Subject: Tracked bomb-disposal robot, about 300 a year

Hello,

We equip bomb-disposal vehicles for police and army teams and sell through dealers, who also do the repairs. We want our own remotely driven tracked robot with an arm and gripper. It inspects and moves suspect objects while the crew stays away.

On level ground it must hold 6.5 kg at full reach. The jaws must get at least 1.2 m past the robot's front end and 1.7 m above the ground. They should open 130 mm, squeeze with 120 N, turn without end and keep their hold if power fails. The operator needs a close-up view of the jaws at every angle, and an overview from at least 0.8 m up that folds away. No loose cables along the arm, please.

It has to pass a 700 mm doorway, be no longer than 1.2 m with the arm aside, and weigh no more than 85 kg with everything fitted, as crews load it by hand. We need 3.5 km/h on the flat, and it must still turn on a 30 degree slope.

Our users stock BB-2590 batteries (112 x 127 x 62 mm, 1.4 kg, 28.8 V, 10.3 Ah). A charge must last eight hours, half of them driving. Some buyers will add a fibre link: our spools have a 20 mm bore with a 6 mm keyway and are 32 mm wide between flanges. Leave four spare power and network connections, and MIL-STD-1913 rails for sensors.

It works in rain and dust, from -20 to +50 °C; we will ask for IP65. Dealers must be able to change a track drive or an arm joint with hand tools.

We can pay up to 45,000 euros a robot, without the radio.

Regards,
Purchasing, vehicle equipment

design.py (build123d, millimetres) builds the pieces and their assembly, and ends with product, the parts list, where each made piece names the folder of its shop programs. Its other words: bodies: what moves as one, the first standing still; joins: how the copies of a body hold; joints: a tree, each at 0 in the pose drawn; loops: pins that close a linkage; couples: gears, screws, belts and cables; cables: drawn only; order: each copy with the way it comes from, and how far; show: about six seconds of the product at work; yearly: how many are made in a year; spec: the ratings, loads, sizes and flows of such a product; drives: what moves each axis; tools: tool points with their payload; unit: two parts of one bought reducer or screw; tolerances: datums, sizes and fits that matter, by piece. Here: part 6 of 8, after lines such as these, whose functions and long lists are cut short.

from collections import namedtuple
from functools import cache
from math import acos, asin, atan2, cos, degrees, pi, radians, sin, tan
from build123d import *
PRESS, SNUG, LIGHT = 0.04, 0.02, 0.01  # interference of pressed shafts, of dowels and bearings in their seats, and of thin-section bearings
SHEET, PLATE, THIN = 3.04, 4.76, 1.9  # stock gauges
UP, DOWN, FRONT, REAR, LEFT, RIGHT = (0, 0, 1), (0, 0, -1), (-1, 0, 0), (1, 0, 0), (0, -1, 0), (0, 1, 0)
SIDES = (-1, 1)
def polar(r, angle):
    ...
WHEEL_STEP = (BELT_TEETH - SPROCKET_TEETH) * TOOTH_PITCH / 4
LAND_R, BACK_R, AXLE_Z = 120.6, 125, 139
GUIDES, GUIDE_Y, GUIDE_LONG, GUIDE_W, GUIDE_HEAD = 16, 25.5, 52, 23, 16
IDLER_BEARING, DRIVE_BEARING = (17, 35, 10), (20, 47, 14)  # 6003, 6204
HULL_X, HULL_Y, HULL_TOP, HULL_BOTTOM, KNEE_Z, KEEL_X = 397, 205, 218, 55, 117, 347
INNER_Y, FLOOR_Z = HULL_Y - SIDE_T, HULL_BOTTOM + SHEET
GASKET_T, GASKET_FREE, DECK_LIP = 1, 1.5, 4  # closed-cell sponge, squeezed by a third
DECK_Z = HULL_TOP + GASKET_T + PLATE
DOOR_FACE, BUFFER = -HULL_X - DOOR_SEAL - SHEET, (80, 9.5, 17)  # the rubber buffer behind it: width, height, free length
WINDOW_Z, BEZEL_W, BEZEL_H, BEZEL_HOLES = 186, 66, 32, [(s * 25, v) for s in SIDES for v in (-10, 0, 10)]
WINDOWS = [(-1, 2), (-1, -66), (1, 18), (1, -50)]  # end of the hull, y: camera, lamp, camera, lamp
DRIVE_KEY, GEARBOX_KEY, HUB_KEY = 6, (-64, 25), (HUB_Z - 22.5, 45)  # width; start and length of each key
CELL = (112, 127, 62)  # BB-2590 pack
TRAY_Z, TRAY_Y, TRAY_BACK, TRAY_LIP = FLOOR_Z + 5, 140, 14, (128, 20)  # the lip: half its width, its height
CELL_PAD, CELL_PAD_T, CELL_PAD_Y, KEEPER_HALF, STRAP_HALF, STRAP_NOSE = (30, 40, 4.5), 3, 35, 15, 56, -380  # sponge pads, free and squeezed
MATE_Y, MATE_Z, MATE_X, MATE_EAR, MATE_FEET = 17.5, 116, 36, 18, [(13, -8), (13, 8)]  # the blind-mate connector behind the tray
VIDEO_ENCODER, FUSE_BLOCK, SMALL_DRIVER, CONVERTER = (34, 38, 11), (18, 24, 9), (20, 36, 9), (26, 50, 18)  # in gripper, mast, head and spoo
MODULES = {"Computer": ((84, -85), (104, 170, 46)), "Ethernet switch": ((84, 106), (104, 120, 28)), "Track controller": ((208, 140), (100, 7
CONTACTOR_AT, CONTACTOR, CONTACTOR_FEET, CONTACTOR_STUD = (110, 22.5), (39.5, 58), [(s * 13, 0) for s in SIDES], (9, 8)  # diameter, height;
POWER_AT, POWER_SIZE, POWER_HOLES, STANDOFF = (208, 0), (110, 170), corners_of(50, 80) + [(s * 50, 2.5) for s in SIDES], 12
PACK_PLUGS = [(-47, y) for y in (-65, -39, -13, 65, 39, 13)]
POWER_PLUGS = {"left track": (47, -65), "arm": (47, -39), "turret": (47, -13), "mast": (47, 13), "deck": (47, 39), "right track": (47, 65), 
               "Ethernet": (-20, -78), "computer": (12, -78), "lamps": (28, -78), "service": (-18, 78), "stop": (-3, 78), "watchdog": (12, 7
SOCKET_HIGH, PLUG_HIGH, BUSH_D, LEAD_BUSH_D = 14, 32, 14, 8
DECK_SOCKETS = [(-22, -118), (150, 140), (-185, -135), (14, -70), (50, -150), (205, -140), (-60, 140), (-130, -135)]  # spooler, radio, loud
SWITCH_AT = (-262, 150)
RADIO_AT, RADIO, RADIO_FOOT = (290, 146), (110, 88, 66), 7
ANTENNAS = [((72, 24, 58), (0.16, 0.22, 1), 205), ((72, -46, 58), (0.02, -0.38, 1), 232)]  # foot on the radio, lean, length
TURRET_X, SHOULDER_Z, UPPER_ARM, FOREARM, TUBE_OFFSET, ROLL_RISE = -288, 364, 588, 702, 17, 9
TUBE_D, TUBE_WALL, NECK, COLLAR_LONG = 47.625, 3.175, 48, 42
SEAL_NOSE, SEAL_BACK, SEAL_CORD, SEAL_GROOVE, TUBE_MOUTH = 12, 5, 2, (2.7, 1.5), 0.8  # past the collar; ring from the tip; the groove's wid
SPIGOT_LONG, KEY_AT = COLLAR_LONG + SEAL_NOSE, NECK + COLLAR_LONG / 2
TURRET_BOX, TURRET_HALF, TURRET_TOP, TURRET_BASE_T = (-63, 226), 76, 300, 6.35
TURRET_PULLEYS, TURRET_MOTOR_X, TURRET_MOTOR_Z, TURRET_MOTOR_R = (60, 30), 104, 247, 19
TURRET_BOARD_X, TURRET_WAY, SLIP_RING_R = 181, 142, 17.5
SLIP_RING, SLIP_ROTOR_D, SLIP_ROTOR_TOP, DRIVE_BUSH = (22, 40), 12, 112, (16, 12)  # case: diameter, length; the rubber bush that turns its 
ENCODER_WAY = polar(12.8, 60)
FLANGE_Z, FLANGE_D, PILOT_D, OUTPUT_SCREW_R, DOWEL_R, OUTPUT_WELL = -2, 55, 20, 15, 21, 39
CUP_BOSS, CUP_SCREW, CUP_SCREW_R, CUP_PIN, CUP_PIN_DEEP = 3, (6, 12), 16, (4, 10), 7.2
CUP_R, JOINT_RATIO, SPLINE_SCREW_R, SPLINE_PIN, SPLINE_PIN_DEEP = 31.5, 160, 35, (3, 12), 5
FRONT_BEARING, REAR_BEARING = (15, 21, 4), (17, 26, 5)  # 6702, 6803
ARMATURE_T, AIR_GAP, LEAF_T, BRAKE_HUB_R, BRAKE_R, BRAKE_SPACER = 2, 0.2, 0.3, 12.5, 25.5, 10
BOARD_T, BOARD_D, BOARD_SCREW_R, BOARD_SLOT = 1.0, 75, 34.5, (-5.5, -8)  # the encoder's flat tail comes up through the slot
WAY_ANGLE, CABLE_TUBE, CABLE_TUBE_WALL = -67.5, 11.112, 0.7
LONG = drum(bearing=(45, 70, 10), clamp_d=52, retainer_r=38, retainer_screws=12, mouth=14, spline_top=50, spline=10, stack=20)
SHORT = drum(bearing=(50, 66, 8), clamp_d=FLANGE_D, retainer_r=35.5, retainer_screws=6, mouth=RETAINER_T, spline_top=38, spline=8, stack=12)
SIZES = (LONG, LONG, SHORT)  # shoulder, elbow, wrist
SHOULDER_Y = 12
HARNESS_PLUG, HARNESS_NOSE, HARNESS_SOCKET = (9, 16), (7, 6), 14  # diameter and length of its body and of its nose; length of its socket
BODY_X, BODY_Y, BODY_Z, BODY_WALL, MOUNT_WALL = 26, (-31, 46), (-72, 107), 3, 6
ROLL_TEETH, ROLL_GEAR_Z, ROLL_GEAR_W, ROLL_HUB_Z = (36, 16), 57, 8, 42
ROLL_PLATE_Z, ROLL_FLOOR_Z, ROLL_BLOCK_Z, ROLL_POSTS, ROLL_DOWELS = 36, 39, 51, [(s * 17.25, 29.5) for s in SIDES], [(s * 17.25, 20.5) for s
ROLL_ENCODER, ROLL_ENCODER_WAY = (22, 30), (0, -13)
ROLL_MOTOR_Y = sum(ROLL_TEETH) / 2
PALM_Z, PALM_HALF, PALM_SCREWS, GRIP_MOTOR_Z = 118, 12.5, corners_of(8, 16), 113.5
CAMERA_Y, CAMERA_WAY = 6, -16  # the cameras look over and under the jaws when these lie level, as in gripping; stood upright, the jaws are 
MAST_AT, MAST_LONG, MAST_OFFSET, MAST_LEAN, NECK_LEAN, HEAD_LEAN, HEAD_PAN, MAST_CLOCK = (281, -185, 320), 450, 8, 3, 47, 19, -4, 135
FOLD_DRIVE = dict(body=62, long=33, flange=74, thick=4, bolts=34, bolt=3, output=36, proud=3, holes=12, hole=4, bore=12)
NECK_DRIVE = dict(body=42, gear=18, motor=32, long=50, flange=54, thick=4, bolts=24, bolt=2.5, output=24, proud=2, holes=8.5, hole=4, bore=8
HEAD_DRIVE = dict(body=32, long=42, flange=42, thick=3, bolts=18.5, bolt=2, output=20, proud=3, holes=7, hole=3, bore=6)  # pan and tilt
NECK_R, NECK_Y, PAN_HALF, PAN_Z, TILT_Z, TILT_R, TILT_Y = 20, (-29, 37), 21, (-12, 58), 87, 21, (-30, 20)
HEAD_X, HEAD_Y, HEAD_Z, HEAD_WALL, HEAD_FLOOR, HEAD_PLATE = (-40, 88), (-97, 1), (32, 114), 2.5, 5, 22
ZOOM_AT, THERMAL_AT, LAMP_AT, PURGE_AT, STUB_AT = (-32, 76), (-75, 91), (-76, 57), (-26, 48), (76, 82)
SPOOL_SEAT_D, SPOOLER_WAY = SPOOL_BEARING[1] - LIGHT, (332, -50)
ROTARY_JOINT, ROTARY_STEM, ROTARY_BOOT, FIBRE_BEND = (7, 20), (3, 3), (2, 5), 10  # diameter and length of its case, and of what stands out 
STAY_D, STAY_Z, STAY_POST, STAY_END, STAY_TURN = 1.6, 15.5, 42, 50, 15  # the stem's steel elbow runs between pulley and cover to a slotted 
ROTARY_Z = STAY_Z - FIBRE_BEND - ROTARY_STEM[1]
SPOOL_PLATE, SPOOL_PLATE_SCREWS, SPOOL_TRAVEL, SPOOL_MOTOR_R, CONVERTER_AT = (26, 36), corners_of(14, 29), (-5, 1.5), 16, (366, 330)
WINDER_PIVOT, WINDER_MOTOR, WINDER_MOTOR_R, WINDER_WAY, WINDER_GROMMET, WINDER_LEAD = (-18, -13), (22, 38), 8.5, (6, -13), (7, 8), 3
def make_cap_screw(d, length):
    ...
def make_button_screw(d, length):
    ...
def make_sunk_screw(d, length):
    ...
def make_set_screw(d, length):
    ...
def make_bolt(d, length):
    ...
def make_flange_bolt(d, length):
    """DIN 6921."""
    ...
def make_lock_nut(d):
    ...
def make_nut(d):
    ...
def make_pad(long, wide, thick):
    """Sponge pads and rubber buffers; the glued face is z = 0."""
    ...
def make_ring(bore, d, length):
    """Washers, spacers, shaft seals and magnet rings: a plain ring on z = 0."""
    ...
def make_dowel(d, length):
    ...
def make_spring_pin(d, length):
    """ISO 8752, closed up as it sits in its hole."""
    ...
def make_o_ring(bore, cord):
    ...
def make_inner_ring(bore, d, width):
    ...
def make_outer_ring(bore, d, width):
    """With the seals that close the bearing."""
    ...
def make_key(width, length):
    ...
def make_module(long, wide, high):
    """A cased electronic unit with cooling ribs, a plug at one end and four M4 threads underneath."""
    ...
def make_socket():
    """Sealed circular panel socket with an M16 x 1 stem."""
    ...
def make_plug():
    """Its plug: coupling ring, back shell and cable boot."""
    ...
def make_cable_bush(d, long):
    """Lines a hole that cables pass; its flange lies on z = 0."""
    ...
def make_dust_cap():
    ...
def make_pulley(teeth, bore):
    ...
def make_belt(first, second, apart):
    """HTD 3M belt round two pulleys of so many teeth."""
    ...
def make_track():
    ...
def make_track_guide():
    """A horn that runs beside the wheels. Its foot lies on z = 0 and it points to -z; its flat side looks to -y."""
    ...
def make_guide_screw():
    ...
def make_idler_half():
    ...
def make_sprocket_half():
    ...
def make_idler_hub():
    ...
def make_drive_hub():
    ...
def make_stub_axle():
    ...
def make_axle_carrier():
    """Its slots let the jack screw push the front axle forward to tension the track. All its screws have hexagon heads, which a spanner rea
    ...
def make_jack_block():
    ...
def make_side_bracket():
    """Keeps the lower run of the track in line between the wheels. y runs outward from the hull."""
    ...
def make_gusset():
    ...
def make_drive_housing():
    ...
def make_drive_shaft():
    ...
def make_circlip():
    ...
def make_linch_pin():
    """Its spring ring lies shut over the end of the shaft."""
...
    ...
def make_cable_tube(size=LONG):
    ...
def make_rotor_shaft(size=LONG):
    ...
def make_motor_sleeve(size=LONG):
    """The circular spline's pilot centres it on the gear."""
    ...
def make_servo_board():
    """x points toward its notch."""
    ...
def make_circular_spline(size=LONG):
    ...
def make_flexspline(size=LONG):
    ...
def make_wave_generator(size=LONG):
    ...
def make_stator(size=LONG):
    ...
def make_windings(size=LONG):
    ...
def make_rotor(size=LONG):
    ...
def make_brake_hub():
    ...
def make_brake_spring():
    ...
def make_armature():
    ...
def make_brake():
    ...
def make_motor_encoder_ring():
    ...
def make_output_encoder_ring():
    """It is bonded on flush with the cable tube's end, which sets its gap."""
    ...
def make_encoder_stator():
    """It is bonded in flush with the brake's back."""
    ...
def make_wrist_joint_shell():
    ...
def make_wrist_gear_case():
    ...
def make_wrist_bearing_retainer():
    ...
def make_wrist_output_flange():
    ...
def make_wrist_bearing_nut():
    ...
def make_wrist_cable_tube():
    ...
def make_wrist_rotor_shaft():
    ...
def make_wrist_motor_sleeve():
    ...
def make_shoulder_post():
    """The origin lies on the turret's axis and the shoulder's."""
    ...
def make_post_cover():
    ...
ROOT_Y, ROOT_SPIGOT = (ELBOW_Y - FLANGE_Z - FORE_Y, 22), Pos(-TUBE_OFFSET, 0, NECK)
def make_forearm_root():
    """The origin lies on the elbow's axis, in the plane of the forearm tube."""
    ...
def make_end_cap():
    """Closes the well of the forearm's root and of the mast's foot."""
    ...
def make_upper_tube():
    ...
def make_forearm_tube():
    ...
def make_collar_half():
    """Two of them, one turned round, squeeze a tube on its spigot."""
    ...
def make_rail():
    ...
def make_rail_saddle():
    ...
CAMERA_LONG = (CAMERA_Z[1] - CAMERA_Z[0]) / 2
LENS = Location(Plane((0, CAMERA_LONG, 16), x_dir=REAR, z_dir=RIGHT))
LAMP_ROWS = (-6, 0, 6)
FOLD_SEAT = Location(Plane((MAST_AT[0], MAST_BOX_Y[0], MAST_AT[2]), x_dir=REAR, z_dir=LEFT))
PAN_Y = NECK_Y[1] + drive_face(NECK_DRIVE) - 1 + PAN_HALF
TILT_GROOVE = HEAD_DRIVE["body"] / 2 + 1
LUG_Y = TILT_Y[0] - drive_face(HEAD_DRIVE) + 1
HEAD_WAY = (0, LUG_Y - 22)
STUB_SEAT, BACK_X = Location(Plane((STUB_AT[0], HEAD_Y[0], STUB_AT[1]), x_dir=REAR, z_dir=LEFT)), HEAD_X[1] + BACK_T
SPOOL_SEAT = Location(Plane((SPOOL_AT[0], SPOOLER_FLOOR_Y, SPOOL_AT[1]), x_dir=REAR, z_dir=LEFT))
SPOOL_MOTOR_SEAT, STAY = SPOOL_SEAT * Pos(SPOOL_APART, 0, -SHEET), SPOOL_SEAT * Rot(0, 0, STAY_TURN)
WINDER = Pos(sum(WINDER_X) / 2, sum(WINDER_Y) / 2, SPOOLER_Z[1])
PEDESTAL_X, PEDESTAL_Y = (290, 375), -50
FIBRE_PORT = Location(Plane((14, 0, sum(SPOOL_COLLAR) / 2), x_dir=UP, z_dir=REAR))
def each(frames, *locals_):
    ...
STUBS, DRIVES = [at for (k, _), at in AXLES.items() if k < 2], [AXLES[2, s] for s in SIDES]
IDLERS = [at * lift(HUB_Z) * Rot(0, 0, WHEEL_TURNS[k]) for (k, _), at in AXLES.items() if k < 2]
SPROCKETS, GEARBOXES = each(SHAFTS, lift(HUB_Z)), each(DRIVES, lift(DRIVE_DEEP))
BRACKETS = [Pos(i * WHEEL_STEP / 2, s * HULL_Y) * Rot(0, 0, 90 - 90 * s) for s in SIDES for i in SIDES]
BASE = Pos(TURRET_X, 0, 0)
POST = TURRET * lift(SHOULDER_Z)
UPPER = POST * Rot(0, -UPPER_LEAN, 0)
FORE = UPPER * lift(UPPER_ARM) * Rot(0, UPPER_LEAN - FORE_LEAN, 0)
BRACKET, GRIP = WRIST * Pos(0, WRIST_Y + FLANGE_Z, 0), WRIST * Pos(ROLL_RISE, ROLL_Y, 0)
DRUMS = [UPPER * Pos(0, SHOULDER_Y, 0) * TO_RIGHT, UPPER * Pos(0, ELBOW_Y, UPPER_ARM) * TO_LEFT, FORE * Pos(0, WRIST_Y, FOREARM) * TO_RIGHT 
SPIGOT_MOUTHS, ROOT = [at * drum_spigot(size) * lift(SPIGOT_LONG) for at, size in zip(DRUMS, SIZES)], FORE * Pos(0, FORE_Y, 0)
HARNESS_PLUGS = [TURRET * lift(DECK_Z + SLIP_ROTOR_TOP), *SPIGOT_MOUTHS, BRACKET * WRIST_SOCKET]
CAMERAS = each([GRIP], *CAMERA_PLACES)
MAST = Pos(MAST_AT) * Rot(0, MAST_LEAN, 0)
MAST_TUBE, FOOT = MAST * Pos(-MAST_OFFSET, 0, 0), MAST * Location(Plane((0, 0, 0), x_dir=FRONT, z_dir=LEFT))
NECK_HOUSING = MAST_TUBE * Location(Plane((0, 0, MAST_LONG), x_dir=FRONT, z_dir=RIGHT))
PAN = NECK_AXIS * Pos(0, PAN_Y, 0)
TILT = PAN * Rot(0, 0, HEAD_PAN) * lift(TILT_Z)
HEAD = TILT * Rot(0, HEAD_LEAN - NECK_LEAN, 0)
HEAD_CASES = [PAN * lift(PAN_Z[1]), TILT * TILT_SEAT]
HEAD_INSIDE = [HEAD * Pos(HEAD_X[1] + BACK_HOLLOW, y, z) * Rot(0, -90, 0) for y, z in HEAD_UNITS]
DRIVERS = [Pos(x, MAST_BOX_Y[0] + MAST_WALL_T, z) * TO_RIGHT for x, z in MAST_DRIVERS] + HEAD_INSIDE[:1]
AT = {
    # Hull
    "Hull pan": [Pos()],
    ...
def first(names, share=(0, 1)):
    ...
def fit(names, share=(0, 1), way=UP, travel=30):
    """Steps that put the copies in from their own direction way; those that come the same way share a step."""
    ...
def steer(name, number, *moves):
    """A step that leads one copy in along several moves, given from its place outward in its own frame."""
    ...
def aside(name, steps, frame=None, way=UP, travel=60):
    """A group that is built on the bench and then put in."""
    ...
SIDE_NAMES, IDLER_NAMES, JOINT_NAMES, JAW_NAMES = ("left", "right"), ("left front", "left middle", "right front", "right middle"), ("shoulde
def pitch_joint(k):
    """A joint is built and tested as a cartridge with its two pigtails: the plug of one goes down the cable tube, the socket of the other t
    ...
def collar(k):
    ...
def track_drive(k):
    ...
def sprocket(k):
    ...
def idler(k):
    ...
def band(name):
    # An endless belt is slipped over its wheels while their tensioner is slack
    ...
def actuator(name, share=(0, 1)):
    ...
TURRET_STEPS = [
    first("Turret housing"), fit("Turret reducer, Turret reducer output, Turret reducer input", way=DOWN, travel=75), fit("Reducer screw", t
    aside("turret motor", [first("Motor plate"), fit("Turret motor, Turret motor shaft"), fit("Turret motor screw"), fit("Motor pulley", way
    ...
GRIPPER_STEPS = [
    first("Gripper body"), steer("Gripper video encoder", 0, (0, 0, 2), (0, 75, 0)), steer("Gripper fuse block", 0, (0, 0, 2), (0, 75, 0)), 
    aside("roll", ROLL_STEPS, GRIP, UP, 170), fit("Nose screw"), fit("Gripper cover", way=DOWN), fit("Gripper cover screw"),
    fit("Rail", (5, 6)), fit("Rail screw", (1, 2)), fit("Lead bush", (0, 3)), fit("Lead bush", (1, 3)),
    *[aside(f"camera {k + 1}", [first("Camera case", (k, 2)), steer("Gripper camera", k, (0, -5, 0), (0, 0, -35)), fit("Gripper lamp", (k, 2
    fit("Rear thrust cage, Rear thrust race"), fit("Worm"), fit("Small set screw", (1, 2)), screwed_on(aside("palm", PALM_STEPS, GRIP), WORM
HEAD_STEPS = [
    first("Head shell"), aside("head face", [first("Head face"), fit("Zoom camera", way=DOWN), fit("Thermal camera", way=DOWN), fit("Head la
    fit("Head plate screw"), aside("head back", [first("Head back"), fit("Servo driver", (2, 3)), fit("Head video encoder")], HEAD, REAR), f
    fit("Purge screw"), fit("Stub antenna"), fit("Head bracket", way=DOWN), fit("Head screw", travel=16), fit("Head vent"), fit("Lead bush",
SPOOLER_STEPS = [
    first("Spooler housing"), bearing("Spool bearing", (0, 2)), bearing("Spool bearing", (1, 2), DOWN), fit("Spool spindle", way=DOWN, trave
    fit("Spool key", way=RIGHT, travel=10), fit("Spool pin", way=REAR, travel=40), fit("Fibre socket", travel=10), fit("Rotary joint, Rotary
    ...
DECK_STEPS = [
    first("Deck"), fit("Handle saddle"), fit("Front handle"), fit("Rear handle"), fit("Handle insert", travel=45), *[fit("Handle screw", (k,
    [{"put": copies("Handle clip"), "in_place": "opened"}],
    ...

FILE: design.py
ORDER = [step for run in (
    # the hull is welded, then coated
    first("Hull pan"), fit("Service nut", travel=10), fit("Nose plate", way=FRONT), fit("Door nut"), fit("Door keeper", way=DOWN), fit("Left side plate", way=LEFT), fit("Right side plate", way=RIGHT), fit("Cross bar"),
    *[steer(name, k, (0, 0, -25), (0, 70, 0)) for name in ("Drive camera", "Drive lamp") for k in range(2)], fit("Bezel"), fit("Bezel screw"), fit("Vent"), fit("Service gasket"), fit("Service cover"), fit("Service screw"),
    fit("Tray slide", travel=20), fit("Slide screw"), fit("Tray stop"), fit("Contactor", travel=170), fit("Computer", travel=170), fit("Ethernet switch", travel=170), fit("Track controller", travel=170), fit("Module screw"),
    fit("Standoff", travel=170), fit("Standoff screw"), fit("Power board", travel=160), fit("Power board screw"),
    *[aside(f"{side} drive", track_drive(k), DRIVES[k], UP, 200) for k, side in enumerate(SIDE_NAMES)], fit("Drive screw"),
    aside("tray socket", [first("Socket bracket"), fit("Tray socket"), fit("Connector screw", (1, 2))], BASE, UP, 170), fit("Socket bracket screw"),
    aside("batteries", [first("Battery tray"), fit("Strap spacer"), fit("Strap screw", (0, 2)), *[fit("Battery", (k, 6)) for k in range(6)],
                        *[aside(f"keeper {k + 1}", [first("Pack keeper", (k, 3)), fit("Pack pad", (k, 3))], BASE) for k in range(3)], fit("Battery strap"), fit("Strap screw", (1, 2)),
                        fit("Tray plug"), fit("Connector screw", (0, 2))], BASE, FRONT, 440),
    aside("door", [first("Door"), fit("Door seal", way=REAR, travel=90), fit("Door buffer"), fit("Latch plate")], BASE, FRONT, 90), fit("Door screw"),
    # running gear
    *[aside(f"{name} axle", [first("Axle carrier", (k, 4)), fit("Stub axle", (k, 4), DOWN, 80)], STUBS[k]) for k, name in enumerate(IDLER_NAMES)], fit("Carrier screw"), fit("Jack block"), fit("Jack block screw"),
    *[aside(f"{side} jack", [first("Jack screw", (k, 2)), fit("Jack nut", (k, 2), DOWN, 35)], AT["Jack screw"][k], UP, 26) for k, side in enumerate(SIDE_NAMES)],
    *[aside(f"bracket {k + 1}", [first("Side bracket", (k, 4)), fit("Gusset", (k, 4), RIGHT)], BRACKETS[k], RIGHT) for k in range(4)], fit("Bracket screw", travel=15),
    *[aside(f"{name} wheel", idler(k), IDLERS[k]) for k, name in enumerate(IDLER_NAMES)], fit("Axle washer"), fit("Axle bolt"),
    *[aside(f"{side} sprocket", sprocket(k), SPROCKETS[k], UP, 70) for k, side in enumerate(SIDE_NAMES)], fit("Thrust washer"), fit("Linch pin", way=REAR, travel=40),
    band("Track-1"), band("Track-2"), *[steer("Track guide", k, (0, 18, 0), (0, 0, 90)) for k in range(4 * GUIDES)], fit("Guide screw"),
    # deck and arm; the leads of deck and turret are plugged into the power board through the hatch
    fit("Deck gasket"), fit("Gasket stop"), aside("deck", DECK_STEPS, BASE), fit("Deck screw", travel=18), fit("Handle screw", (3, 4), travel=55), aside("turret", TURRET_STEPS, BASE), fit("Arm screw"),
    fit("Fuse gasket"), fit("Fuse gasket stop"), fit("Fuse cover"), fit("Fuse cover screw"), aside("spooler", SPOOLER_STEPS, BASE), fit("Spooler foot screw"),
    aside("shoulder", pitch_joint(0), DRUMS[0], UP, 20), fit("Output screw", (0, 3)), steer("Harness plug", 0, (0, 0, 19), (0, -30, 0)), fit("Post cover", way=LEFT), fit("Post cover screw"), fit("Upper tube", travel=80), collar(0),
    aside("elbow", pitch_joint(1), UPPER, UP, 80), collar(1), fit("Forearm root", way=RIGHT), fit("Output screw", (1, 3), travel=45), fit("End cap", (0, 2)), fit("Spigot O-ring", (2, 4), travel=15), fit("Forearm tube", travel=65), collar(2),
    aside("wrist", pitch_joint(2), FORE, UP, 80), collar(3), fit("Rail saddle"), fit("Rail", (0, 3)), fit("Rail", (1, 3)), fit("Saddle screw"),
    fit("Wrist bracket", way=LEFT), fit("Output screw", (2, 3), travel=45), aside("gripper", GRIPPER_STEPS, BRACKET, LEFT), fit("Mount screw"), fit("Thumb screw"), fit("Rail", (4, 6)), fit("Rail screw", (0, 2)),
    # mast, antennas and plugs
    fit("Mast foot"), fit("Foot screw", travel=50), fit("End cap", (1, 2)), fit("Mast O-ring", (0, 2), travel=15),
    aside("mast tube", [first("Mast tube"), fit("Mast collar", (0, 2), DOWN), fit("Mast collar", (1, 2))], MAST), aside("neck housing", [first("Neck housing"), fit("Mast O-ring", (1, 2), travel=15)], MAST),
    fit("Mast key screw", travel=10), fit("Mast collar screw", travel=14), actuator("Neck"), fit("Neck plug"), fit("Pan housing", way=RIGHT), fit("Neck output screw", travel=50),
    aside("pan drive", [first("Head actuator, Head actuator output", (0, 2)), fit("Pan slip ring, Pan slip ring rotor", way=DOWN, travel=50)], HEAD_CASES[0], UP, 70), fit("Head actuator screw", (0, 2)),
    fit("Tilt housing"), fit("Head output screw", (0, 2), travel=50), actuator("Head", (1, 2)), fit("Pan housing plug", travel=8), fit("Blanking plug", travel=8),
    aside("head", HEAD_STEPS, HEAD, LEFT, 110), fit("Head output screw", (1, 2)), fit("Lug cover", way=DOWN, travel=40), fit("Lug cover screw", travel=32),
    fit("Short antenna"), fit("Long antenna"), fit("Plug", travel=12), fit("Dust cap", travel=12)) for step in run]

# ---- Electrics
# Pack rail, 28.8 V, 60 A: six packs of 10 A (18 A in pulses), each through the tray's blind-mate plug and its own 10 A fuse and ideal diode on the power board.
#   The main switch has three positions. Off: both poles open. Stop: its second pole feeds the service rail. Run: its first pole closes too.
# Drive rail, 28.8 V, 60 A: from the pack rail through a 100 A contactor. The main switch's first pole and the computer's watchdog
#   lie in series with its coil, behind a 1 A fuse; either one cuts every drive, and the brakes then close.
#   Track motors, brakes, Hall sensors, encoders: two track controllers, each on a 60 A plug and a 30 A fuse; a motor, a brake and an encoder cable each.
#     Their braking choppers take what any motor gives back, which the packs' diodes block.
#   Turret motor with brake, Hall sensors and encoder: servo board in the turret, 7.5 A fuse. The turret's absolute encoder has a lead of its own to the computer's CAN.
#   Shoulder, elbow and wrist: a servo board in each drum; flat leads to windings, brake and the dual encoder of motor and output. The controller keeps the arm
#     under its 10 A fuse, which slip ring, cores and plugs all bear. Two cores of 1 mm2 and a CAN pair run from board to board, a flat Ethernet lead runs
#     past them, and all part at a plug in each link. They lie loose in the cable tubes and twist along them.
#   Roll motor with brake and absolute encoder, and grip motor: their own CAN drivers, each behind a 2 A fuse in the gripper; the grip's through the roll slip ring.
#   Fold: its own driver. Neck and pan: two drivers in the mast's base. Tilt: a driver in the head, beyond the pan slip ring. One 2 A fuse for all.
#   Spool motor and level winder: their own CAN drivers, 1 A together, from a deck socket; drive rail and CAN run from socket to socket behind a 5 A fuse.
#   The CAN bus ends in 120 ohms in the computer and in the grip motor's driver.
# Service rail, 28.8 V, 5 A fuse, 3 A drawn: it stays on after a stop, and the video with it.
#   Ethernet switch: each of the 13 ports in use has its own lead and, but for the computer's, its own limited PoE supply: two drive cameras, eight deck sockets
#     (radio, loudspeaker, the spooler's media converter, five spare), and the video encoders of gripper and head, which feed two cameras and their lamps each.
#   12 V converter, 5 A, 1.8 A drawn: the computer behind a 3 A fuse, the drive lamps behind 1 A.
FLAT, CORE, BEND = 1, 1.6, 3.3  # thickness of a flat lead, diameter of a core or a thin bundle; radius of a bend in diameters


def way(body, frame, *points):
    return [(body, (frame * Pos(p)).position) for p in points]


def cable(d, *ways, finish="black rubber", bend=0):
    """A cable along straight runs; its corners are rounded."""
    corners, through = [corner for run in ways for corner in run], []
    for k, (body, here) in enumerate(corners):
        runs = [here - corners[k - 1][1]] * (k > 0) + [corners[(k + 1) % len(corners)][1] - here] * (k + 1 < len(corners))
        leg = max(bend, BEND * d) * tan(radians(runs[0].get_angle(runs[-1])) / 2)
        for run, side in zip(runs, SIDES):
            at = here + run.normalized() * side * leg
            if not through or (at - Vector(through[-1][1])).length > 0.2:
                through.append([body, [round(v, 2) for v in at], [round(v, 4) for v in run.normalized()]])
    return {"d": d, "finish": finish, "through": through}


def in_hull(d, *points):
    return cable(d, way("hull", Pos(), *points))


def over(d, start, end, z):
    """From one plug up or down to the level z, across, and on to the other."""
    return in_hull(d, start, (*start[:2], z), (*end[:2], z), end)


def on_board(at, above=0):
    return POWER_AT[0] + at[0], POWER_AT[1] + at[1], FLOOR_Z + STANDOFF + 1.6 + above


def on_module(name, side=1, shift=0):
    (x, y), (_, _, high) = MODULES[name]
    return x + shift, side * y, FLOOR_Z + high


def pack_cables(k):
    """Over the packs to the tray's plug, so that it slides out with them; and on from the socket."""
    s, (x, y, z), over_packs = SIDES[k // 3], (AT["Battery"][k] * Pos(20, CELL[1] / 2 - 4, CELL[2] / 2)).position, STRAP_Z + 2
    side, lane, pin, back = s * (TRAY_Y + 1), s * (STRAP_HALF + 6 + 6 * (k % 3)), MATE_Y + s * (2 + 4 * (k % 3)), TRAY_PLUG.position.X + 4
    return [in_hull(3, (x, y, z), (x, side, z), (x, side, over_packs), (x, lane, over_packs), (back, lane, over_packs), (back, pin, over_packs), (back, pin, MATE_Z + 7)),
            over(3, (MATE_X - 6, pin, MATE_Z + 7), on_board(PACK_PLUGS[k]), MATE_Z + 20)]


def track_cables(s):
    (x, y), (long, _, _) = MODULES["Track controller"]
    x, z, axle = x + long / 2 + 4, FLOOR_Z + 10.5, WHEEL_STEP
    return [over(6, on_board(POWER_PLUGS[SIDE_NAMES[s > 0] + " track"]), on_module("Track controller", s), 125),
            over(3, on_module("Computer", shift=20 + 10 * s), on_module("Track controller", s, -30), 134),
            in_hull(6, (x, s * (y + 6), z), (axle, s * (y + 6), z), (axle, s * 84, z), (axle, s * 84, AXLE_Z - 39)),
            in_hull(3, (x, s * (y - 3), z), (axle - 24, s * (y - 3), z), (axle - 24, s * 40, z), (axle, s * 40, z), (axle, s * 40, AXLE_Z - 38)),
            in_hull(3, (x, s * (y - 9), z), (axle - 34, s * (y - 9), z), (axle - 34, s * 22, z), (axle, s * 22, z), (axle, s * 22, AXLE_Z - 22))]


def window_cable(k):
    (end, y), plug, z = WINDOWS[k], on_board(POWER_PLUGS["lamps"]) if k % 2 else on_module("Ethernet switch", shift=20 * k - 20), WINDOW_Z
    return in_hull(3, (end * (HULL_X - SHEET - 30), y, z), (end * 262, y, z), (*plug[:2], z), plug)


DRUM_BODIES, NOTCHES_AT, NOTCH_R = ("upper arm", "upper arm", "forearm"), each(DRUMS, Rot(0, 0, WAY_ANGLE)), 36.2
LANES, LEAD_SIDE, TURRET_DRIVER = [(j - 1.5) * (CORE + 0.1) for j in range(4)], 4.8, AT["Servo board"][3]  # the arm's lines lie side by side; the last is Ethernet


def in_drum(k, *points):
    return way(DRUM_BODIES[k], NOTCHES_AT[k], *points)


def from_pads(k, x, y, run):
    """From a servo board up into the room over it."""
    size = SIZES[k]
    return in_drum(k, (x, y, size.board_z + BOARD_T + 0.3), (x + run, y, size.floor - 1.1))


def through_joint(k, side, before):
    """A line from the cable tube to the board and from the board to the spigot's socket; Ethernet passes over the board."""
    size, passes, x = SIZES[k], side == LANES[-1], polar(NOTCH_R, WAY_ANGLE)[0] + 0.9 * side
    loft = size.floor - (0.6 if passes else 1.1)
    centre, notch = before + in_drum(k, (0, side, loft)), in_drum(k, (NOTCH_R, side, loft), (NOTCH_R, side, way_z(size)))
    neck = way(DRUM_BODIES[k], DRUMS[k], (x, -NECK - 6, way_z(size)), *[(TUBE_OFFSET + side, -NECK - y, size.long / 2) for y in (22, SPIGOT_LONG - HARNESS_SOCKET)])
    if passes:
        return [cable(FLAT, centre, notch, neck)]
    return [cable(CORE, centre, from_pads(k, SERVO_PLUGS["in"][0], side, 7)[::-1]), cable(CORE, from_pads(k, SERVO_PLUGS["out"][0] - 3, side, 5.5), notch, neck)]


def arm_line(side):
    """One of the four lines, from the turret's slip ring to the wrist's socket, in the lengths between its plugs."""
    off_plug = lambda body, k, x, run: way(body, HARNESS_PLUGS[k], (x, 0, HARNESS_PLUG[1]), (x, 0, HARNESS_PLUG[1] + run))
    post = off_plug("turret", 0, side, SHOULDER_Z - DECK_Z - SLIP_ROTOR_TOP - HARNESS_PLUG[1]) + way("turret", POST, (side, SHOULDER_Y, 0))
    root = off_plug("forearm", 3, -side, 20) + way("forearm", ROOT, (side - TUBE_OFFSET, 0, NECK + 30), (side - 10, 2, NECK), (side - 10, 2, 12), (side, 2, 0), (side, ROOT_Y[0], 0))
    bracket = off_plug("wrist", 4, side, 2) + way("wrist", BRACKET, (-side, -9, 0), (-side, 0, 0))
    upper = cable(FLAT if side == LANES[-1] else CORE, off_plug("upper arm", 1, side, 20), off_plug("upper arm", 2, side, 20)[::-1])
    return through_joint(0, side, post) + [upper] + through_joint(1, side, root) + through_joint(2, side, bracket)


def joint_lead(k, plug, side, r, z):
    return cable(FLAT, from_pads(k, *SERVO_PLUGS[plug], 4), in_drum(k, (NOTCH_R, side, SIZES[k].floor - 1.1), (NOTCH_R, side, z), (r, side, z)))


def encoder_tail(k):
    size = SIZES[k]
    return cable(0.3, in_drum(k, (*BOARD_SLOT, tube_end(size)), (*BOARD_SLOT, size.floor - 1.1), (*SERVO_PLUGS["encoder"], size.board_z + BOARD_T + 0.3)), finish="#b5782a plastic")


def turret_feed(start, y):
    run = [(TURRET_X + x, y, z) for x, z in ((TURRET_WAY, 164), (TURRET_WAY, 254), (TURRET_BOARD_X - 18, 254))]
    return in_hull(3, start, (*start[:2], 164), *run, (TURRET_DRIVER * Pos(*SERVO_PLUGS["in"], 1.3)).position)


def turret_lead(plug, z):
    end = (TURRET_DRIVER * Pos(*SERVO_PLUGS[plug], 1.3)).position
    return in_hull(2, (TURRET_X + TURRET_MOTOR_X + 27, -7, z), (end.X, end.Y, z), end)


def off_unit(body, frame, size, x, rise):
    """From the plug of a small unit straight up."""
    return way(body, frame, (x, 0, size[2]), (x, 0, size[2] + rise))


def gripper_feed(z, *ways):
    """From the back of the wrist's socket past the roll motor."""
    return cable(CORE, way("wrist", GRIP, (-15, BODY_Y[1] + 1, z), (-15, 10, z)), *ways)


def off_fuses(x):
    return off_unit("wrist", AT["Gripper fuse block"][0], FUSE_BLOCK, x, 7)


def off_encoder(x):
    return off_unit("wrist", AT["Gripper video encoder"][0], VIDEO_ENCODER, x, 7)


def off_driver(k, x, rise=8):
    return off_unit("head" if k == 2 else "hull", DRIVERS[k], SMALL_DRIVER, x, rise)


def off_head_encoder(x):
    return off_unit("head", HEAD_INSIDE[1], VIDEO_ENCODER, x, 8)


def into_base(start, x):
    return way("hull", Pos(), start, (*start[:2], 198), *[(DECK_WAYS[1][0] + x, DECK_WAYS[1][1], z) for z in (198, DECK_Z + 26)])


def up_the_mast(x, *ways):
    """Through the fold actuator's bore and the tube into the neck housing, and under the neck's motor."""
    return (way("hull", FOLD_SEAT, (-x, -20, -36), (-x, 0, -36), (-x, 0, -20)) + way("mast", FOOT, (x, 0, 0), (MAST_OFFSET + x, -25, 0))
            + way("mast", NECK_HOUSING, (-x, -45, -8), (-x, NECK_LANE[0], -8), (-x, *NECK_LANE)) + [corner for run in ways for corner in run])


def through_neck(x, y):
    """On through the neck actuator's bore, to y in the pan housing."""
    return way("mast", NECK_HOUSING, (-x, 0, NECK_LANE[1]), (-x, 0, 5)) + way("neck", NECK_HOUSING, (-x, 0, PAN_Y + y))


def into_head(x):
    """From the pan slip ring under the tilt actuator, through its bore and under the lug's cover."""
    return (way("knuckle", TILT, (x, 0, PAN_Z[1] - TILT_Z), (x, 0, -TILT_GROOVE - 0.8), (x, 16.9, -TILT_GROOVE - 0.8), (x, 16.9, 0), (x, 0, 0))
            + way("head", HEAD, (x, LUG_Y, 0), (x, HEAD_WAY[1], 0), (x, HEAD_WAY[1], HEAD_LANE), (70, HEAD_WAY[1] - 6 * x, HEAD_LANE)))


def off_converter(x, rise):
    return off_unit("hull", AT["Media converter"][0], CONVERTER, x, rise)

PLUG_TOP, UNDER_DECK = SOCKET_HIGH + PLUG_HIGH, [(x, y, DECK_Z - 8) for x, y in DECK_SOCKETS]
PLUG_ENDS = [[(x, y, DECK_Z + PLUG_TOP + rise) for rise in (-6, 18)] for x, y in DECK_SOCKETS]
NECK_LANE = (-NECK_DRIVE["motor"] / 2 - 1.8, NECK_Y[1] - NECK_DRIVE["long"] - 6)  # under the motor, and behind it
HEAD_LANE, CAN_BUS, ENCODER_AT = HEAD_Z[0] + 10, on_module("Computer", shift=-15), (TURRET_X + ENCODER_WAY[0], ENCODER_WAY[1])
CABLES = [
    # hull
    *[lead for k in range(6) for lead in pack_cables(k)], *track_cables(-1), *track_cables(1), *[window_cable(k) for k in range(4)],
    *[over(6.5, on_board(POWER_PLUGS[name], 6), (CONTACTOR_AT[0], CONTACTOR_AT[1] + s * CONTACTOR_STUD[0], FLOOR_Z + CONTACTOR[1] + CONTACTOR_STUD[1]), 150) for name, s in zip(("to contactor", "from contactor"), SIDES)],
    over(3, on_board(POWER_PLUGS["coil"]), (CONTACTOR_AT[0] + 14, CONTACTOR_AT[1], FLOOR_Z + CONTACTOR[1]), 142),
    over(4, on_board(POWER_PLUGS["computer"]), on_module("Computer", shift=40), 140), over(4, on_board(POWER_PLUGS["Ethernet"]), on_module("Ethernet switch", shift=44), 160),
    over(3, on_board(POWER_PLUGS["watchdog"]), on_module("Computer"), 130), over(4, on_module("Computer", shift=-30), on_module("Ethernet switch", shift=-44), 128),
    *[over(3, on_board(POWER_PLUGS[pole]), (SWITCH_AT[0], SWITCH_AT[1] + 3 * s, DECK_Z - 24), 152) for pole, s in zip(("service", "stop"), SIDES)],
    over(4, on_board(POWER_PLUGS["deck"]), UNDER_DECK[1], 168), over(3, CAN_BUS, UNDER_DECK[1], 156),
    *[over(4, UNDER_DECK[a], UNDER_DECK[b], 193) for a, b in ((1, 6), (6, 3), (3, 5), (5, 4), (4, 0), (0, 7), (7, 2))],
    *[over(3, on_module("Ethernet switch", shift=5 * k - 5), socket, 187) for k, socket in enumerate(UNDER_DECK)],
    # on the deck, and in the spooler
    cable(4, way("hull", Pos(), *PLUG_ENDS[0], (26, -112, DECK_Z + 64), (70, -104, DECK_Z + 18), (236, -96, DECK_Z + 18), (262, PEDESTAL_Y, DECK_Z + 18), (*SPOOLER_WAY, DECK_Z + 18), (*SPOOLER_WAY, CONVERTER_AT[1])), off_converter(7, 20)[::-1]),
    cable(2, off_converter(-8, 8), way("hull", SPOOL_MOTOR_SEAT, (50, 0, -34), (21, 0, -34))),
    cable(WINDER_LEAD, way("hull", WINDER, (WINDER_PIVOT[0] + WINDER_MOTOR[0] / 2 - 0.5, WINDER_PIVOT[1], 12), (*WINDER_WAY, 12), (*WINDER_WAY, -28)), off_converter(-4, 12)[::-1]),
    cable(0.9, off_converter(0, STAY_Z + 45), way("hull", SPOOL_SEAT, (220, 0, STAY_Z)), way("hull", STAY, (STAY_END + 15, 0, STAY_Z), (STAY_END, 0, STAY_Z)), finish="yellow plastic", bend=2 * FIBRE_BEND),
    cable(0.9, way("spool", SPOOL_SEAT, (FIBRE_BEND, 0, FIBRE_PORT.position.Z), (0, 0, FIBRE_PORT.position.Z), (0, 0, ROTARY_Z - ROTARY_JOINT[1] - ROTARY_BOOT[1])), finish="yellow plastic", bend=FIBRE_BEND),
    in_hull(5, *PLUG_ENDS[1], (200, 140, DECK_Z + 64), (200, 140, DECK_Z + 24), (RADIO_AT[0] - RADIO[0] / 2, 140, DECK_Z + 24)),
    in_hull(4, *PLUG_ENDS[2], (-222, -130, DECK_Z + 64), (-256, -116, DECK_Z + 8), (-385, -112, DECK_Z + 8), (-425, -100, 266), (-425, -34, 266)),
    # turret
    over(4, on_board(POWER_PLUGS["arm"]), (TURRET_X + 7, 0, DECK_Z - 2.5), 158), over(3, on_module("Ethernet switch", shift=-10), (TURRET_X - 7, 0, DECK_Z - 2.5), 176),
    over(3, CAN_BUS, (TURRET_X, -7, DECK_Z - 2.5), 182), over(2, CAN_BUS, (*ENCODER_AT, DECK_Z + SLIP_RING[1] + 2), 170), turret_feed(on_board(POWER_PLUGS["turret"]), -1.7), turret_feed(CAN_BUS, 1.7),
    cable(4, way("hull", BASE, (TURRET_MOTOR_X + 26, 0, 285), (TURRET_BOARD_X + 16, 0, 285)), way("hull", TURRET_DRIVER, (*SERVO_PLUGS["motor"], 1.3))),
    turret_lead("brake", 272), turret_lead("Hall", 264), turret_lead("encoder", 276),
    # arm
    *[length for side in LANES for length in arm_line(side)],
    *[lead for k, size in enumerate(SIZES) for lead in (joint_lead(k, "motor", LEAD_SIDE, 29.4, size.sleeve_top + 2), joint_lead(k, "brake", -LEAD_SIDE, BRAKE_R - 0.5, size.armature_z + 5), encoder_tail(k))],
    # gripper
    gripper_feed(1, way("wrist", GRIP, (-7, -5, -10)), off_fuses(-5)[::-1]), gripper_feed(-1, way("wrist", GRIP, (2, -2, -14)), off_encoder(2)[::-1]),
    cable(CORE, off_fuses(5), way("wrist", GRIP, (0, 5, -55), (0, ROLL_MOTOR_Y - 12.5, -55))),
    cable(CORE, off_fuses(0), way("wrist", GRIP, (-5, 0, ROLL_PLATE_Z - 20.5))),
    cable(CORE, way("wrist", GRIP, (*ROLL_ENCODER_WAY, ROLL_FLOOR_Z), (*ROLL_ENCODER_WAY, 8), (4, 5, -20), (4, 5, -50), (4, ROLL_MOTOR_Y - 11.8, -50))),
    cable(CORE, way("palm", GRIP, (0, 0, ROLL_HUB_Z + 2.5), (0, 0, GRIP_MOTOR_Z - 66))),
    *[cable(FLAT, off_encoder(10 * s), way("wrist", GRIP, (10 * s, -10, -10)), way("wrist", CAMERAS[s < 0], (0, -80, -4.8), (0, CAMERA_WAY, -4.8), (0, CAMERA_WAY, 16), (0, CAMERA_LONG - 25, 16))) for s in SIDES],
    *[cable(0.5, way("wrist", at, (s * 15.5, CAMERA_LONG - 14, z), (s * 17.4, CAMERA_LONG - 9, z), (s * 16.3, CAMERA_LONG - 2.6, z))) for at in CAMERAS for s in SIDES for z in [LENS.position.Z + v for v in LAMP_ROWS]],
    # mast: supply and CAN to the drivers and the fold actuator; motor leads; Ethernet, and supply with CAN, to the slip ring and on into the head
    cable(2, into_base(on_board(POWER_PLUGS["mast"]), -2.5), off_driver(0, 6, 10)[::-1]), cable(2, into_base(CAN_BUS, 2.5), off_driver(1, -6, 10)[::-1]),
    cable(CORE, off_driver(0, 2, 14), off_driver(1, -2, 14)[::-1]), cable(CORE, off_driver(1, 7, 16.5), way("hull", FOLD_SEAT, (14, 0, -38.5), (14, 0, -FOLD_DRIVE["long"]))),
    cable(CORE, off_driver(0, -2, 14), up_the_mast(3.4, way("mast", NECK_HOUSING, (-3.4, -6.5, NECK_LANE[1]), (-3.4, -6.5, NECK_Y[1] - NECK_DRIVE["long"])))),
    cable(CORE, off_driver(1, 2, 14), up_the_mast(0, through_neck(0, -10), way("neck", PAN, (0, -10, PAN_Z[1] - HEAD_DRIVE["long"])))),
    cable(CORE, into_base(on_module("Ethernet switch", shift=36), 0), up_the_mast(-1.7, through_neck(-1.7, -6))), cable(CORE, off_driver(0, -6, 14), up_the_mast(1.7, through_neck(1.7, -6))),
    cable(CORE, into_head(-0.85), off_head_encoder(-12)[::-1]), cable(CORE, into_head(0.85), off_driver(2, -6)[::-1]),
    cable(1.2, way("knuckle", TILT, (0, 12, 11), (0, 16.5, 11), (0, 16.5, 1.6), (0, 0, 1.6)), way("head", HEAD, (0, LUG_Y, 1.6), (0, HEAD_WAY[1] + 1.6, 1.6), (0, HEAD_WAY[1] + 1.6, HEAD_LANE + 3), (66, -70, HEAD_LANE + 3)), off_driver(2, 6, 14)[::-1]),
    cable(CORE, off_head_encoder(0), way("head", HEAD, (HEAD_X[0] + 92, *ZOOM_AT))),
    *[cable(CORE, off_head_encoder(x), way("head", HEAD, (62, *at), (HEAD_X[0] + back, *at))) for x, at, back in ((6, THERMAL_AT, 36), (-6, LAMP_AT, 14))],
    cable(1.5, way("head", HEAD * STUB_SEAT, (0, 0, -5), (0, 0, -30)), off_head_encoder(12)[::-1]),
]


if __name__ == "__main__":
    assembly = Compound(children=[
        *[at * make_hull_pan() for at in AT["Hull pan"]],  # Hull pan
        *[at * make_nose_plate() for at in AT["Nose plate"]],  # Nose plate
        *[at * make_left_side_plate() for at in AT["Left side plate"]],  # Left side plate
        *[at * make_right_side_plate() for at in AT["Right side plate"]],  # Right side plate
        *[at * make_cross_bar() for at in AT["Cross bar"]],  # Cross bar
        *[at * make_clinch_nut(6) for at in AT["Door nut"]],  # Door nut
        *[at * make_door_seal() for at in AT["Door seal"]],  # Door seal
        *[at * make_door() for at in AT["Door"]],  # Door
        *[at * make_door_keeper() for at in AT["Door keeper"]],  # Door keeper
        *[at * make_pad(*BUFFER) for at in AT["Door buffer"]],  # Door buffer
        *[at * make_latch_plate() for at in AT["Latch plate"]],  # Latch plate
        *[at * make_door_screw() for at in AT["Door screw"]],  # Door screw
        *[at * make_window_unit(False) for at in AT["Drive camera"]],  # Drive camera
        *[at * make_window_unit(True) for at in AT["Drive lamp"]],  # Drive lamp
        *[at * make_bezel() for at in AT["Bezel"]],  # Bezel
        *[at * make_button_screw(3, 12) for at in AT["Bezel screw"]],  # Bezel screw
        *[at * make_vent() for at in AT["Vent"]],  # Vent
        *[at * make_clinch_nut(4) for at in AT["Service nut"]],  # Service nut
        *[at * make_service_gasket() for at in AT["Service gasket"]],  # Service gasket
        *[at * make_service_cover() for at in AT["Service cover"]],  # Service cover
        *[at * make_button_screw(4, 12) for at in AT["Service screw"]],  # Service screw
        *[at * make_tray_slide() for at in AT["Tray slide"]],  # Tray slide
        *[at * make_button_screw(4, 12) for at in AT["Slide screw"]],  # Slide screw
        *[at * make_cap_screw(4, 12) for at in AT["Tray stop"]],  # Tray stop
        *[at * make_battery_tray() for at in AT["Battery tray"]],  # Battery tray
        *[at * make_battery() for at in AT["Battery"]],  # Battery
        *[at * make_pack_keeper() for at in AT["Pack keeper"]],  # Pack keeper
        *[at * make_pad(*CELL_PAD) for at in AT["Pack pad"]],  # Pack pad
        *[at * make_battery_strap() for at in AT["Battery strap"]],  # Battery strap
        *[at * make_strap_spacer() for at in AT["Strap spacer"]],  # Strap spacer
        *[at * make_button_screw(5, 12) for at in AT["Strap screw"]],  # Strap screw
        *[at * make_tray_plug() for at in AT["Tray plug"]],  # Tray plug
        *[at * make_tray_socket() for at in AT["Tray socket"]],  # Tray socket
        *[at * make_cap_screw(3, 6) for at in AT["Connector screw"]],  # Connector screw
        *[at * make_socket_bracket() for at in AT["Socket bracket"]],  # Socket bracket
        *[at * make_button_screw(3, 6) for at in AT["Socket bracket screw"]],  # Socket bracket screw
        *[at * make_module(*MODULES["Computer"][1]) for at in AT["Computer"]],  # Computer
        *[at * make_module(*MODULES["Ethernet switch"][1]) for at in AT["Ethernet switch"]],  # Ethernet switch
        *[at * make_module(*MODULES["Track controller"][1]) for at in AT["Track controller"]],  # Track controller
        *[at * make_contactor() for at in AT["Contactor"]],  # Contactor
        *[at * make_button_screw(4, 10) for at in AT["Module screw"]],  # Module screw
        *[at * make_standoff() for at in AT["Standoff"]],  # Standoff
        *[at * make_button_screw(3, 8) for at in AT["Standoff screw"]],  # Standoff screw
        *[at * make_power_board() for at in AT["Power board"]],  # Power board
        *[at * make_cap_screw(3, 6) for at in AT["Power board screw"]],  # Power board screw
        *[at * make_drive_housing() for at in AT["Drive housing"]],  # Drive housing
        *[at * make_o_ring(80, 2) for at in AT["Drive O-ring"]],  # Drive O-ring
        *[at * make_inner_ring(*DRIVE_BEARING) for at in AT["Drive bearing inner ring"]],  # Drive bearing inner ring
        *[at * make_outer_ring(*DRIVE_BEARING) for at in AT["Drive bearing outer ring"]],  # Drive bearing outer ring
        *[at * make_ring(25, 47, 7) for at in AT["Drive seal"]],  # Drive seal
        *[at * make_drive_shaft() for at in AT["Drive shaft"]],  # Drive shaft
        *[at * make_circlip() for at in AT["Drive circlip"]],  # Drive circlip
        *[at * make_key(DRIVE_KEY, GEARBOX_KEY[1]) for at in AT["Drive key"]],  # Drive key
        *[at * make_key(DRIVE_KEY, HUB_KEY[1]) for at in AT["Hub key"]],  # Hub key
        *[at * make_track_gearbox() for at in AT["Track gearbox"]],  # Track gearbox
        *[at * make_track_gearbox_output() for at in AT["Track gearbox output"]],  # Track gearbox output
        *[at * make_track_stator() for at in AT["Track motor stator"]],  # Track motor stator
        *[at * make_track_rotor() for at in AT["Track motor rotor"]],  # Track motor rotor
        *[at * make_track_brake() for at in AT["Track brake"]],  # Track brake
        *[at * make_track_encoder() for at in AT["Track encoder"]],  # Track encoder
        *[at * make_cap_screw(6, 55) for at in AT["Gearbox screw"]],  # Gearbox screw
        *[at * make_cap_screw(6, 16) for at in AT["Drive screw"]],  # Drive screw
        *[at * make_drive_hub() for at in AT["Drive hub"]],  # Drive hub
        *[at * make_sprocket_half() for at in AT["Sprocket half"]],  # Sprocket half
        *[at * make_button_screw(6, 20) for at in AT["Sprocket bolt"]],  # Sprocket bolt
        *[at * make_lock_nut(6) for at in AT["Sprocket nut"]],  # Sprocket nut
        *[at * make_ring(20.2, 28, 2) for at in AT["Thrust washer"]],  # Thrust washer
        *[at * make_linch_pin() for at in AT["Linch pin"]],  # Linch pin
        *[at * make_axle_carrier() for at in AT["Axle carrier"]],  # Axle carrier
        *[at * make_stub_axle() for at in AT["Stub axle"]],  # Stub axle
        *[at * make_flange_bolt(6, 20) for at in AT["Carrier screw"]],  # Carrier screw
        *[at * make_jack_block() for at in AT["Jack block"]],  # Jack block
        *[at * make_cap_screw(5, 25) for at in AT["Jack block screw"]],  # Jack block screw
        *[at * make_bolt(6, 40) for at in AT["Jack screw"]],  # Jack screw
        *[at * make_nut(6) for at in AT["Jack nut"]],  # Jack nut
        *[at * make_idler_hub() for at in AT["Idler hub"]],  # Idler hub
        *[at * make_idler_half() for at in AT["Idler half"]],  # Idler half
        *[at * make_button_screw(6, 16) for at in AT["Idler bolt"]],  # Idler bolt
        *[at * make_lock_nut(6) for at in AT["Idler nut"]],  # Idler nut
        *[at * make_inner_ring(*IDLER_BEARING) for at in AT["Idler bearing inner ring"]],  # Idler bearing inner ring
        *[at * make_outer_ring(*IDLER_BEARING) for at in AT["Idler bearing outer ring"]],  # Idler bearing outer ring
        *[at * make_ring(17.2, 22, 32) for at in AT["Axle spacer"]],  # Axle spacer
        *[at * make_ring(8.4, 24, 2) for at in AT["Axle washer"]],  # Axle washer
        *[at * make_bolt(8, 16) for at in AT["Axle bolt"]],  # Axle bolt
        *[at * make_side_bracket() for at in AT["Side bracket"]],  # Side bracket
        *[at * make_gusset() for at in AT["Gusset"]],  # Gusset
        *[at * make_button_screw(5, 12) for at in AT["Bracket screw"]],  # Bracket screw
        *[at * make_track() for at in AT["Track"]],  # Track
        *[at * make_track_guide() for at in AT["Track guide"]],  # Track guide
        *[at * make_guide_screw() for at in AT["Guide screw"]],  # Guide screw
        *[at * make_deck_gasket() for at in AT["Deck gasket"]],  # Deck gasket
        *[at * make_ring(6.7, 11, GASKET_T) for at in AT["Gasket stop"]],  # Gasket stop
        *[at * make_deck() for at in AT["Deck"]],  # Deck
        *[at * make_cap_screw(6, 16) for at in AT["Deck screw"]],  # Deck screw
        *[at * make_fuse_gasket() for at in AT["Fuse gasket"]],  # Fuse gasket
        *[at * make_ring(4.5, 7, GASKET_T) for at in AT["Fuse gasket stop"]],  # Fuse gasket stop
        *[at * make_fuse_cover() for at in AT["Fuse cover"]],  # Fuse cover
        *[at * make_button_screw(4, 10) for at in AT["Fuse cover screw"]],  # Fuse cover screw
        *[at * make_handle_saddle() for at in AT["Handle saddle"]],  # Handle saddle
        *[at * make_front_handle() for at in AT["Front handle"]],  # Front handle
        *[at * make_rear_handle() for at in AT["Rear handle"]],  # Rear handle
        *[at * make_cap_screw(6, 50) for at in AT["Handle screw"]],  # Handle screw
        *[at * make_lock_nut(6) for at in AT["Handle nut"]],  # Handle nut
        *[at * make_handle_insert() for at in AT["Handle insert"]],  # Handle insert
        *[at * make_p_clip() for at in AT["Handle clip"]],  # Handle clip
        *[at * make_pod_bracket() for at in AT["Speaker bracket"]],  # Speaker bracket
        *[at * make_cap_screw(4, 10) for at in AT["Clip screw"]],  # Clip screw
        *[at * make_lock_nut(4) for at in AT["Clip nut"]],  # Clip nut
        *[at * make_speaker() for at in AT["Speaker"]],  # Speaker
        *[at * make_button_screw(4, 8) for at in AT["Speaker screw"]],  # Speaker screw
        *[at * make_main_switch() for at in AT["Main switch"]],  # Main switch
        *[at * make_socket() for at in AT["Socket"]],  # Socket
        *[at * make_plug() for at in AT["Plug"]],  # Plug
        *[at * make_dust_cap() for at in AT["Dust cap"]],  # Dust cap
        *[at * make_cable_bush(BUSH_D, 4.7) for at in AT["Cable bush"]],  # Cable bush
        *[at * make_cable_bush(BUSH_D, TURRET_BASE_T) for at in AT["Turret bush"]],  # Turret bush
        *[at * make_radio() for at in AT["Radio"]],  # Radio
        *[at * make_cap_screw(4, 12) for at in AT["Radio screw"]],  # Radio screw
        *[at * make_antenna(ANTENNAS[0][2]) for at in AT["Short antenna"]],  # Short antenna
        *[at * make_antenna(ANTENNAS[1][2]) for at in AT["Long antenna"]],  # Long antenna
        *[at * make_arm_cradle() for at in AT["Arm cradle"]],  # Arm cradle
        *[at * make_cap_screw(5, 8) for at in AT["Cradle screw"]],  # Cradle screw
        *[at * make_turret_housing() for at in AT["Turret housing"]],  # Turret housing
        *[at * make_turret_base() for at in AT["Turret base"]],  # Turret base
        *[at * make_sunk_screw(6, 16) for at in AT["Turret base screw"]],  # Turret base screw
        *[at * make_cap_screw(6, 25) for at in AT["Arm screw"]],  # Arm screw
        *[at * make_turret_reducer() for at in AT["Turret reducer"]],  # Turret reducer
        *[at * make_turret_output() for at in AT["Turret reducer output"]],  # Turret reducer output
        *[at * make_turret_input() for at in AT["Turret reducer input"]],  # Turret reducer input
        *[at * make_cap_screw(4, 16) for at in AT["Reducer screw"]],  # Reducer screw
        *[at * make_pulley(TURRET_PULLEYS[0], 29) for at in AT["Turret pulley"]],  # Turret pulley
        *[at * make_cap_screw(3, 12) for at in AT["Pulley screw"]],  # Pulley screw
        *[at * make_motor_plate() for at in AT["Motor plate"]],  # Motor plate
        *[at * make_cap_screw(4, 10) for at in AT["Motor plate screw"]],  # Motor plate screw
        *[at * make_turret_motor() for at in AT["Turret motor"]],  # Turret motor
        *[at * make_flat_shaft(8, -15.5, 43.8) for at in AT["Turret motor shaft"]],  # Turret motor shaft
        *[at * make_button_screw(3, 8) for at in AT["Turret motor screw"]],  # Turret motor screw
        *[at * make_pulley(TURRET_PULLEYS[1], 8) for at in AT["Motor pulley"]],  # Motor pulley
        *[at * make_set_screw(3, 6) for at in AT["Pulley set screw"]],  # Pulley set screw
        *[at * make_belt(*TURRET_PULLEYS, TURRET_MOTOR_X) for at in AT["Turret belt"]],  # Turret belt
        *[at * make_turret_rings() for at in AT["Turret slip ring"]],  # Turret slip ring
        *[at * make_turret_ring_rotor() for at in AT["Turret slip ring rotor"]],  # Turret slip ring rotor
        *[at * make_ring(SLIP_ROTOR_D + 1, SLIP_RING[0], 5) for at in AT["Turret encoder"]],  # Turret encoder
        *[at * make_ring(SLIP_ROTOR_D + 0.1, SLIP_RING[0], 3) for at in AT["Turret encoder ring"]],  # Turret encoder ring
        *[at * make_cap_screw(3, 8) for at in AT["Slip ring screw"]],  # Slip ring screw
        *[at * make_ring(2.7, 5, 6) for at in AT["Turret board spacer"]],  # Turret board spacer
        *[at * make_cap_screw(2.5, 12) for at in AT["Turret board screw"]],  # Turret board screw
        *[at * make_shoulder_post() for at in AT["Shoulder post"]],  # Shoulder post
        *[at * make_cap_screw(4, 12) for at in AT["Post screw"]],  # Post screw
        *[at * make_dowel(4 + SNUG, 10) for at in AT["Post dowel"]],  # Post dowel
        *[at * make_drive_bush() for at in AT["Drive bush"]],  # Drive bush
        *[at * make_post_cover() for at in AT["Post cover"]],  # Post cover
        *[at * make_sunk_screw(3, 8) for at in AT["Post cover screw"]],  # Post cover screw
        *[at * make_output_flange() for at in AT["Output flange"]],  # Output flange
        *[at * make_wrist_output_flange() for at in AT["Wrist output flange"]],  # Wrist output flange
        *[at * make_cable_tube() for at in AT["Cable tube"]],  # Cable tube
        *[at * make_wrist_cable_tube() for at in AT["Wrist cable tube"]],  # Wrist cable tube
        *[at * make_inner_ring(*LONG.bearing) for at in AT["Output bearing inner ring"]],  # Output bearing inner ring
        *[at * make_inner_ring(*SHORT.bearing) for at in AT["Wrist output bearing inner ring"]],  # Wrist output bearing inner ring
        *[at * make_outer_ring(*LONG.bearing) for at in AT["Output bearing outer ring"]],  # Output bearing outer ring
        *[at * make_outer_ring(*SHORT.bearing) for at in AT["Wrist output bearing outer ring"]],  # Wrist output bearing outer ring
        *[at * make_gear_case() for at in AT["Gear case"]],  # Gear case
        *[at * make_wrist_gear_case() for at in AT["Wrist gear case"]],  # Wrist gear case
        *[at * make_bearing_retainer() for at in AT["Bearing retainer"]],  # Bearing retainer
        *[at * make_wrist_bearing_retainer() for at in AT["Wrist bearing retainer"]],  # Wrist bearing retainer
        *[at * make_cap_screw(3, 8) for at in AT["Retainer screw"]],  # Retainer screw
        *[at * make_cap_screw(3, 8) for at in AT["Wrist retainer screw"]],  # Wrist retainer screw
        *[at * make_ring(FLANGE_D, 62 + PRESS, 3) for at in AT["Output seal"]],  # Output seal
        *[at * make_inner_ring(*FRONT_BEARING) for at in AT["Front bearing inner ring"]],  # Front bearing inner ring
        *[at * make_outer_ring(*FRONT_BEARING) for at in AT["Front bearing outer ring"]],  # Front bearing outer ring
        *[at * make_bearing_nut() for at in AT["Bearing nut"]],  # Bearing nut
        *[at * make_wrist_bearing_nut() for at in AT["Wrist bearing nut"]],  # Wrist bearing nut
        *[at * make_spring_pin(*CUP_PIN) for at in AT["Cup pin"]],  # Cup pin
        *[at * make_flexspline() for at in AT["Flexspline"]],  # Flexspline
        *[at * make_flexspline(SHORT) for at in AT["Wrist flexspline"]],  # Wrist flexspline
        *[at * make_cap_screw(*CUP_SCREW) for at in AT["Flexspline screw"]],  # Flexspline screw
        *[at * make_spring_pin(*SPLINE_PIN) for at in AT["Spline pin"]],  # Spline pin
        *[at * make_circular_spline() for at in AT["Circular spline"]],  # Circular spline
        *[at * make_circular_spline(SHORT) for at in AT["Wrist circular spline"]],  # Wrist circular spline
        *[at * make_wave_generator() for at in AT["Wave generator"]],  # Wave generator
        *[at * make_wave_generator(SHORT) for at in AT["Wrist wave generator"]],  # Wrist wave generator
        *[at * make_motor_sleeve() for at in AT["Motor sleeve"]],  # Motor sleeve
        *[at * make_wrist_motor_sleeve() for at in AT["Wrist motor sleeve"]],  # Wrist motor sleeve
        *[at * make_cap_screw(3, 45) for at in AT["Sleeve screw"]],  # Sleeve screw
        *[at * make_cap_screw(3, 35) for at in AT["Wrist sleeve screw"]],  # Wrist sleeve screw
        *[at * make_inner_ring(*REAR_BEARING) for at in AT["Rear bearing inner ring"]],  # Rear bearing inner ring
        *[at * make_outer_ring(*REAR_BEARING) for at in AT["Rear bearing outer ring"]],  # Rear bearing outer ring
        *[at * make_stator() for at in AT["Stator"]],  # Stator
        *[at * make_stator(SHORT) for at in AT["Wrist stator"]],  # Wrist stator
        *[at * make_windings() for at in AT["Windings"]],  # Windings
        *[at * make_windings(SHORT) for at in AT["Wrist windings"]],  # Wrist windings
        *[at * make_rotor() for at in AT["Rotor"]],  # Rotor
        *[at * make_rotor(SHORT) for at in AT["Wrist rotor"]],  # Wrist rotor
        *[at * make_rotor_shaft() for at in AT["Rotor shaft"]],  # Rotor shaft
        *[at * make_wrist_rotor_shaft() for at in AT["Wrist rotor shaft"]],  # Wrist rotor shaft
        *[at * make_armature() for at in AT["Brake armature"]],  # Brake armature
        *[at * make_brake_spring() for at in AT["Brake spring"]],  # Brake spring
        *[at * make_brake_hub() for at in AT["Brake hub"]],  # Brake hub
        *[at * make_brake() for at in AT["Brake"]],  # Brake
        *[at * make_ring(2.7, 5, BRAKE_SPACER) for at in AT["Brake spacer"]],  # Brake spacer
        *[at * make_motor_encoder_ring() for at in AT["Motor encoder ring"]],  # Motor encoder ring

        *[at * make_output_encoder_ring() for at in AT["Output encoder ring"]],  # Output encoder ring
        *[at * make_encoder_stator() for at in AT["Encoder stator"]],  # Encoder stator
        *[at * make_servo_board() for at in AT["Servo board"]],  # Servo board
        *[at * make_cap_screw(2.5, 20) for at in AT["Board screw"]],  # Board screw
        *[at * make_o_ring(75.8, 1) for at in AT["Shell O-ring"]],  # Shell O-ring
        *[at * make_joint_shell() for at in AT["Joint shell"]],  # Joint shell
        *[at * make_wrist_joint_shell() for at in AT["Wrist joint shell"]],  # Wrist joint shell
        *[at * make_sunk_screw(4, 8) for at in AT["Shell screw"]],  # Shell screw
        *[at * make_dowel(6 + SNUG, 10) for at in AT["Output dowel"]],  # Output dowel
        *[at * make_cap_screw(5, 14) for at in AT["Output screw"]],  # Output screw
        *[at * make_harness_socket() for at in AT["Harness socket"]],  # Harness socket
        *[at * make_harness_grommet() for at in AT["Harness grommet"]],  # Harness grommet
        *[at * make_harness_plug() for at in AT["Harness plug"]],  # Harness plug
        *[at * make_upper_tube() for at in AT["Upper tube"]],  # Upper tube
        *[at * make_forearm_root() for at in AT["Forearm root"]],  # Forearm root
        *[at * make_o_ring(38, SEAL_CORD) for at in AT["Spigot O-ring"]],  # Spigot O-ring
        *[at * make_end_cap() for at in AT["End cap"]],  # End cap
        *[at * make_forearm_tube() for at in AT["Forearm tube"]],  # Forearm tube
        *[at * make_collar_half() for at in AT["Collar half"]],  # Collar half
        *[at * make_cap_screw(4, 16) for at in AT["Collar screw"]],  # Collar screw
        *[at * make_button_screw(5, 10) for at in AT["Key screw"]],  # Key screw
        *[at * make_rail_saddle() for at in AT["Rail saddle"]],  # Rail saddle
        *[at * make_rail() for at in AT["Rail"]],  # Rail
        *[at * make_cap_screw(3, 16) for at in AT["Saddle screw"]],  # Saddle screw
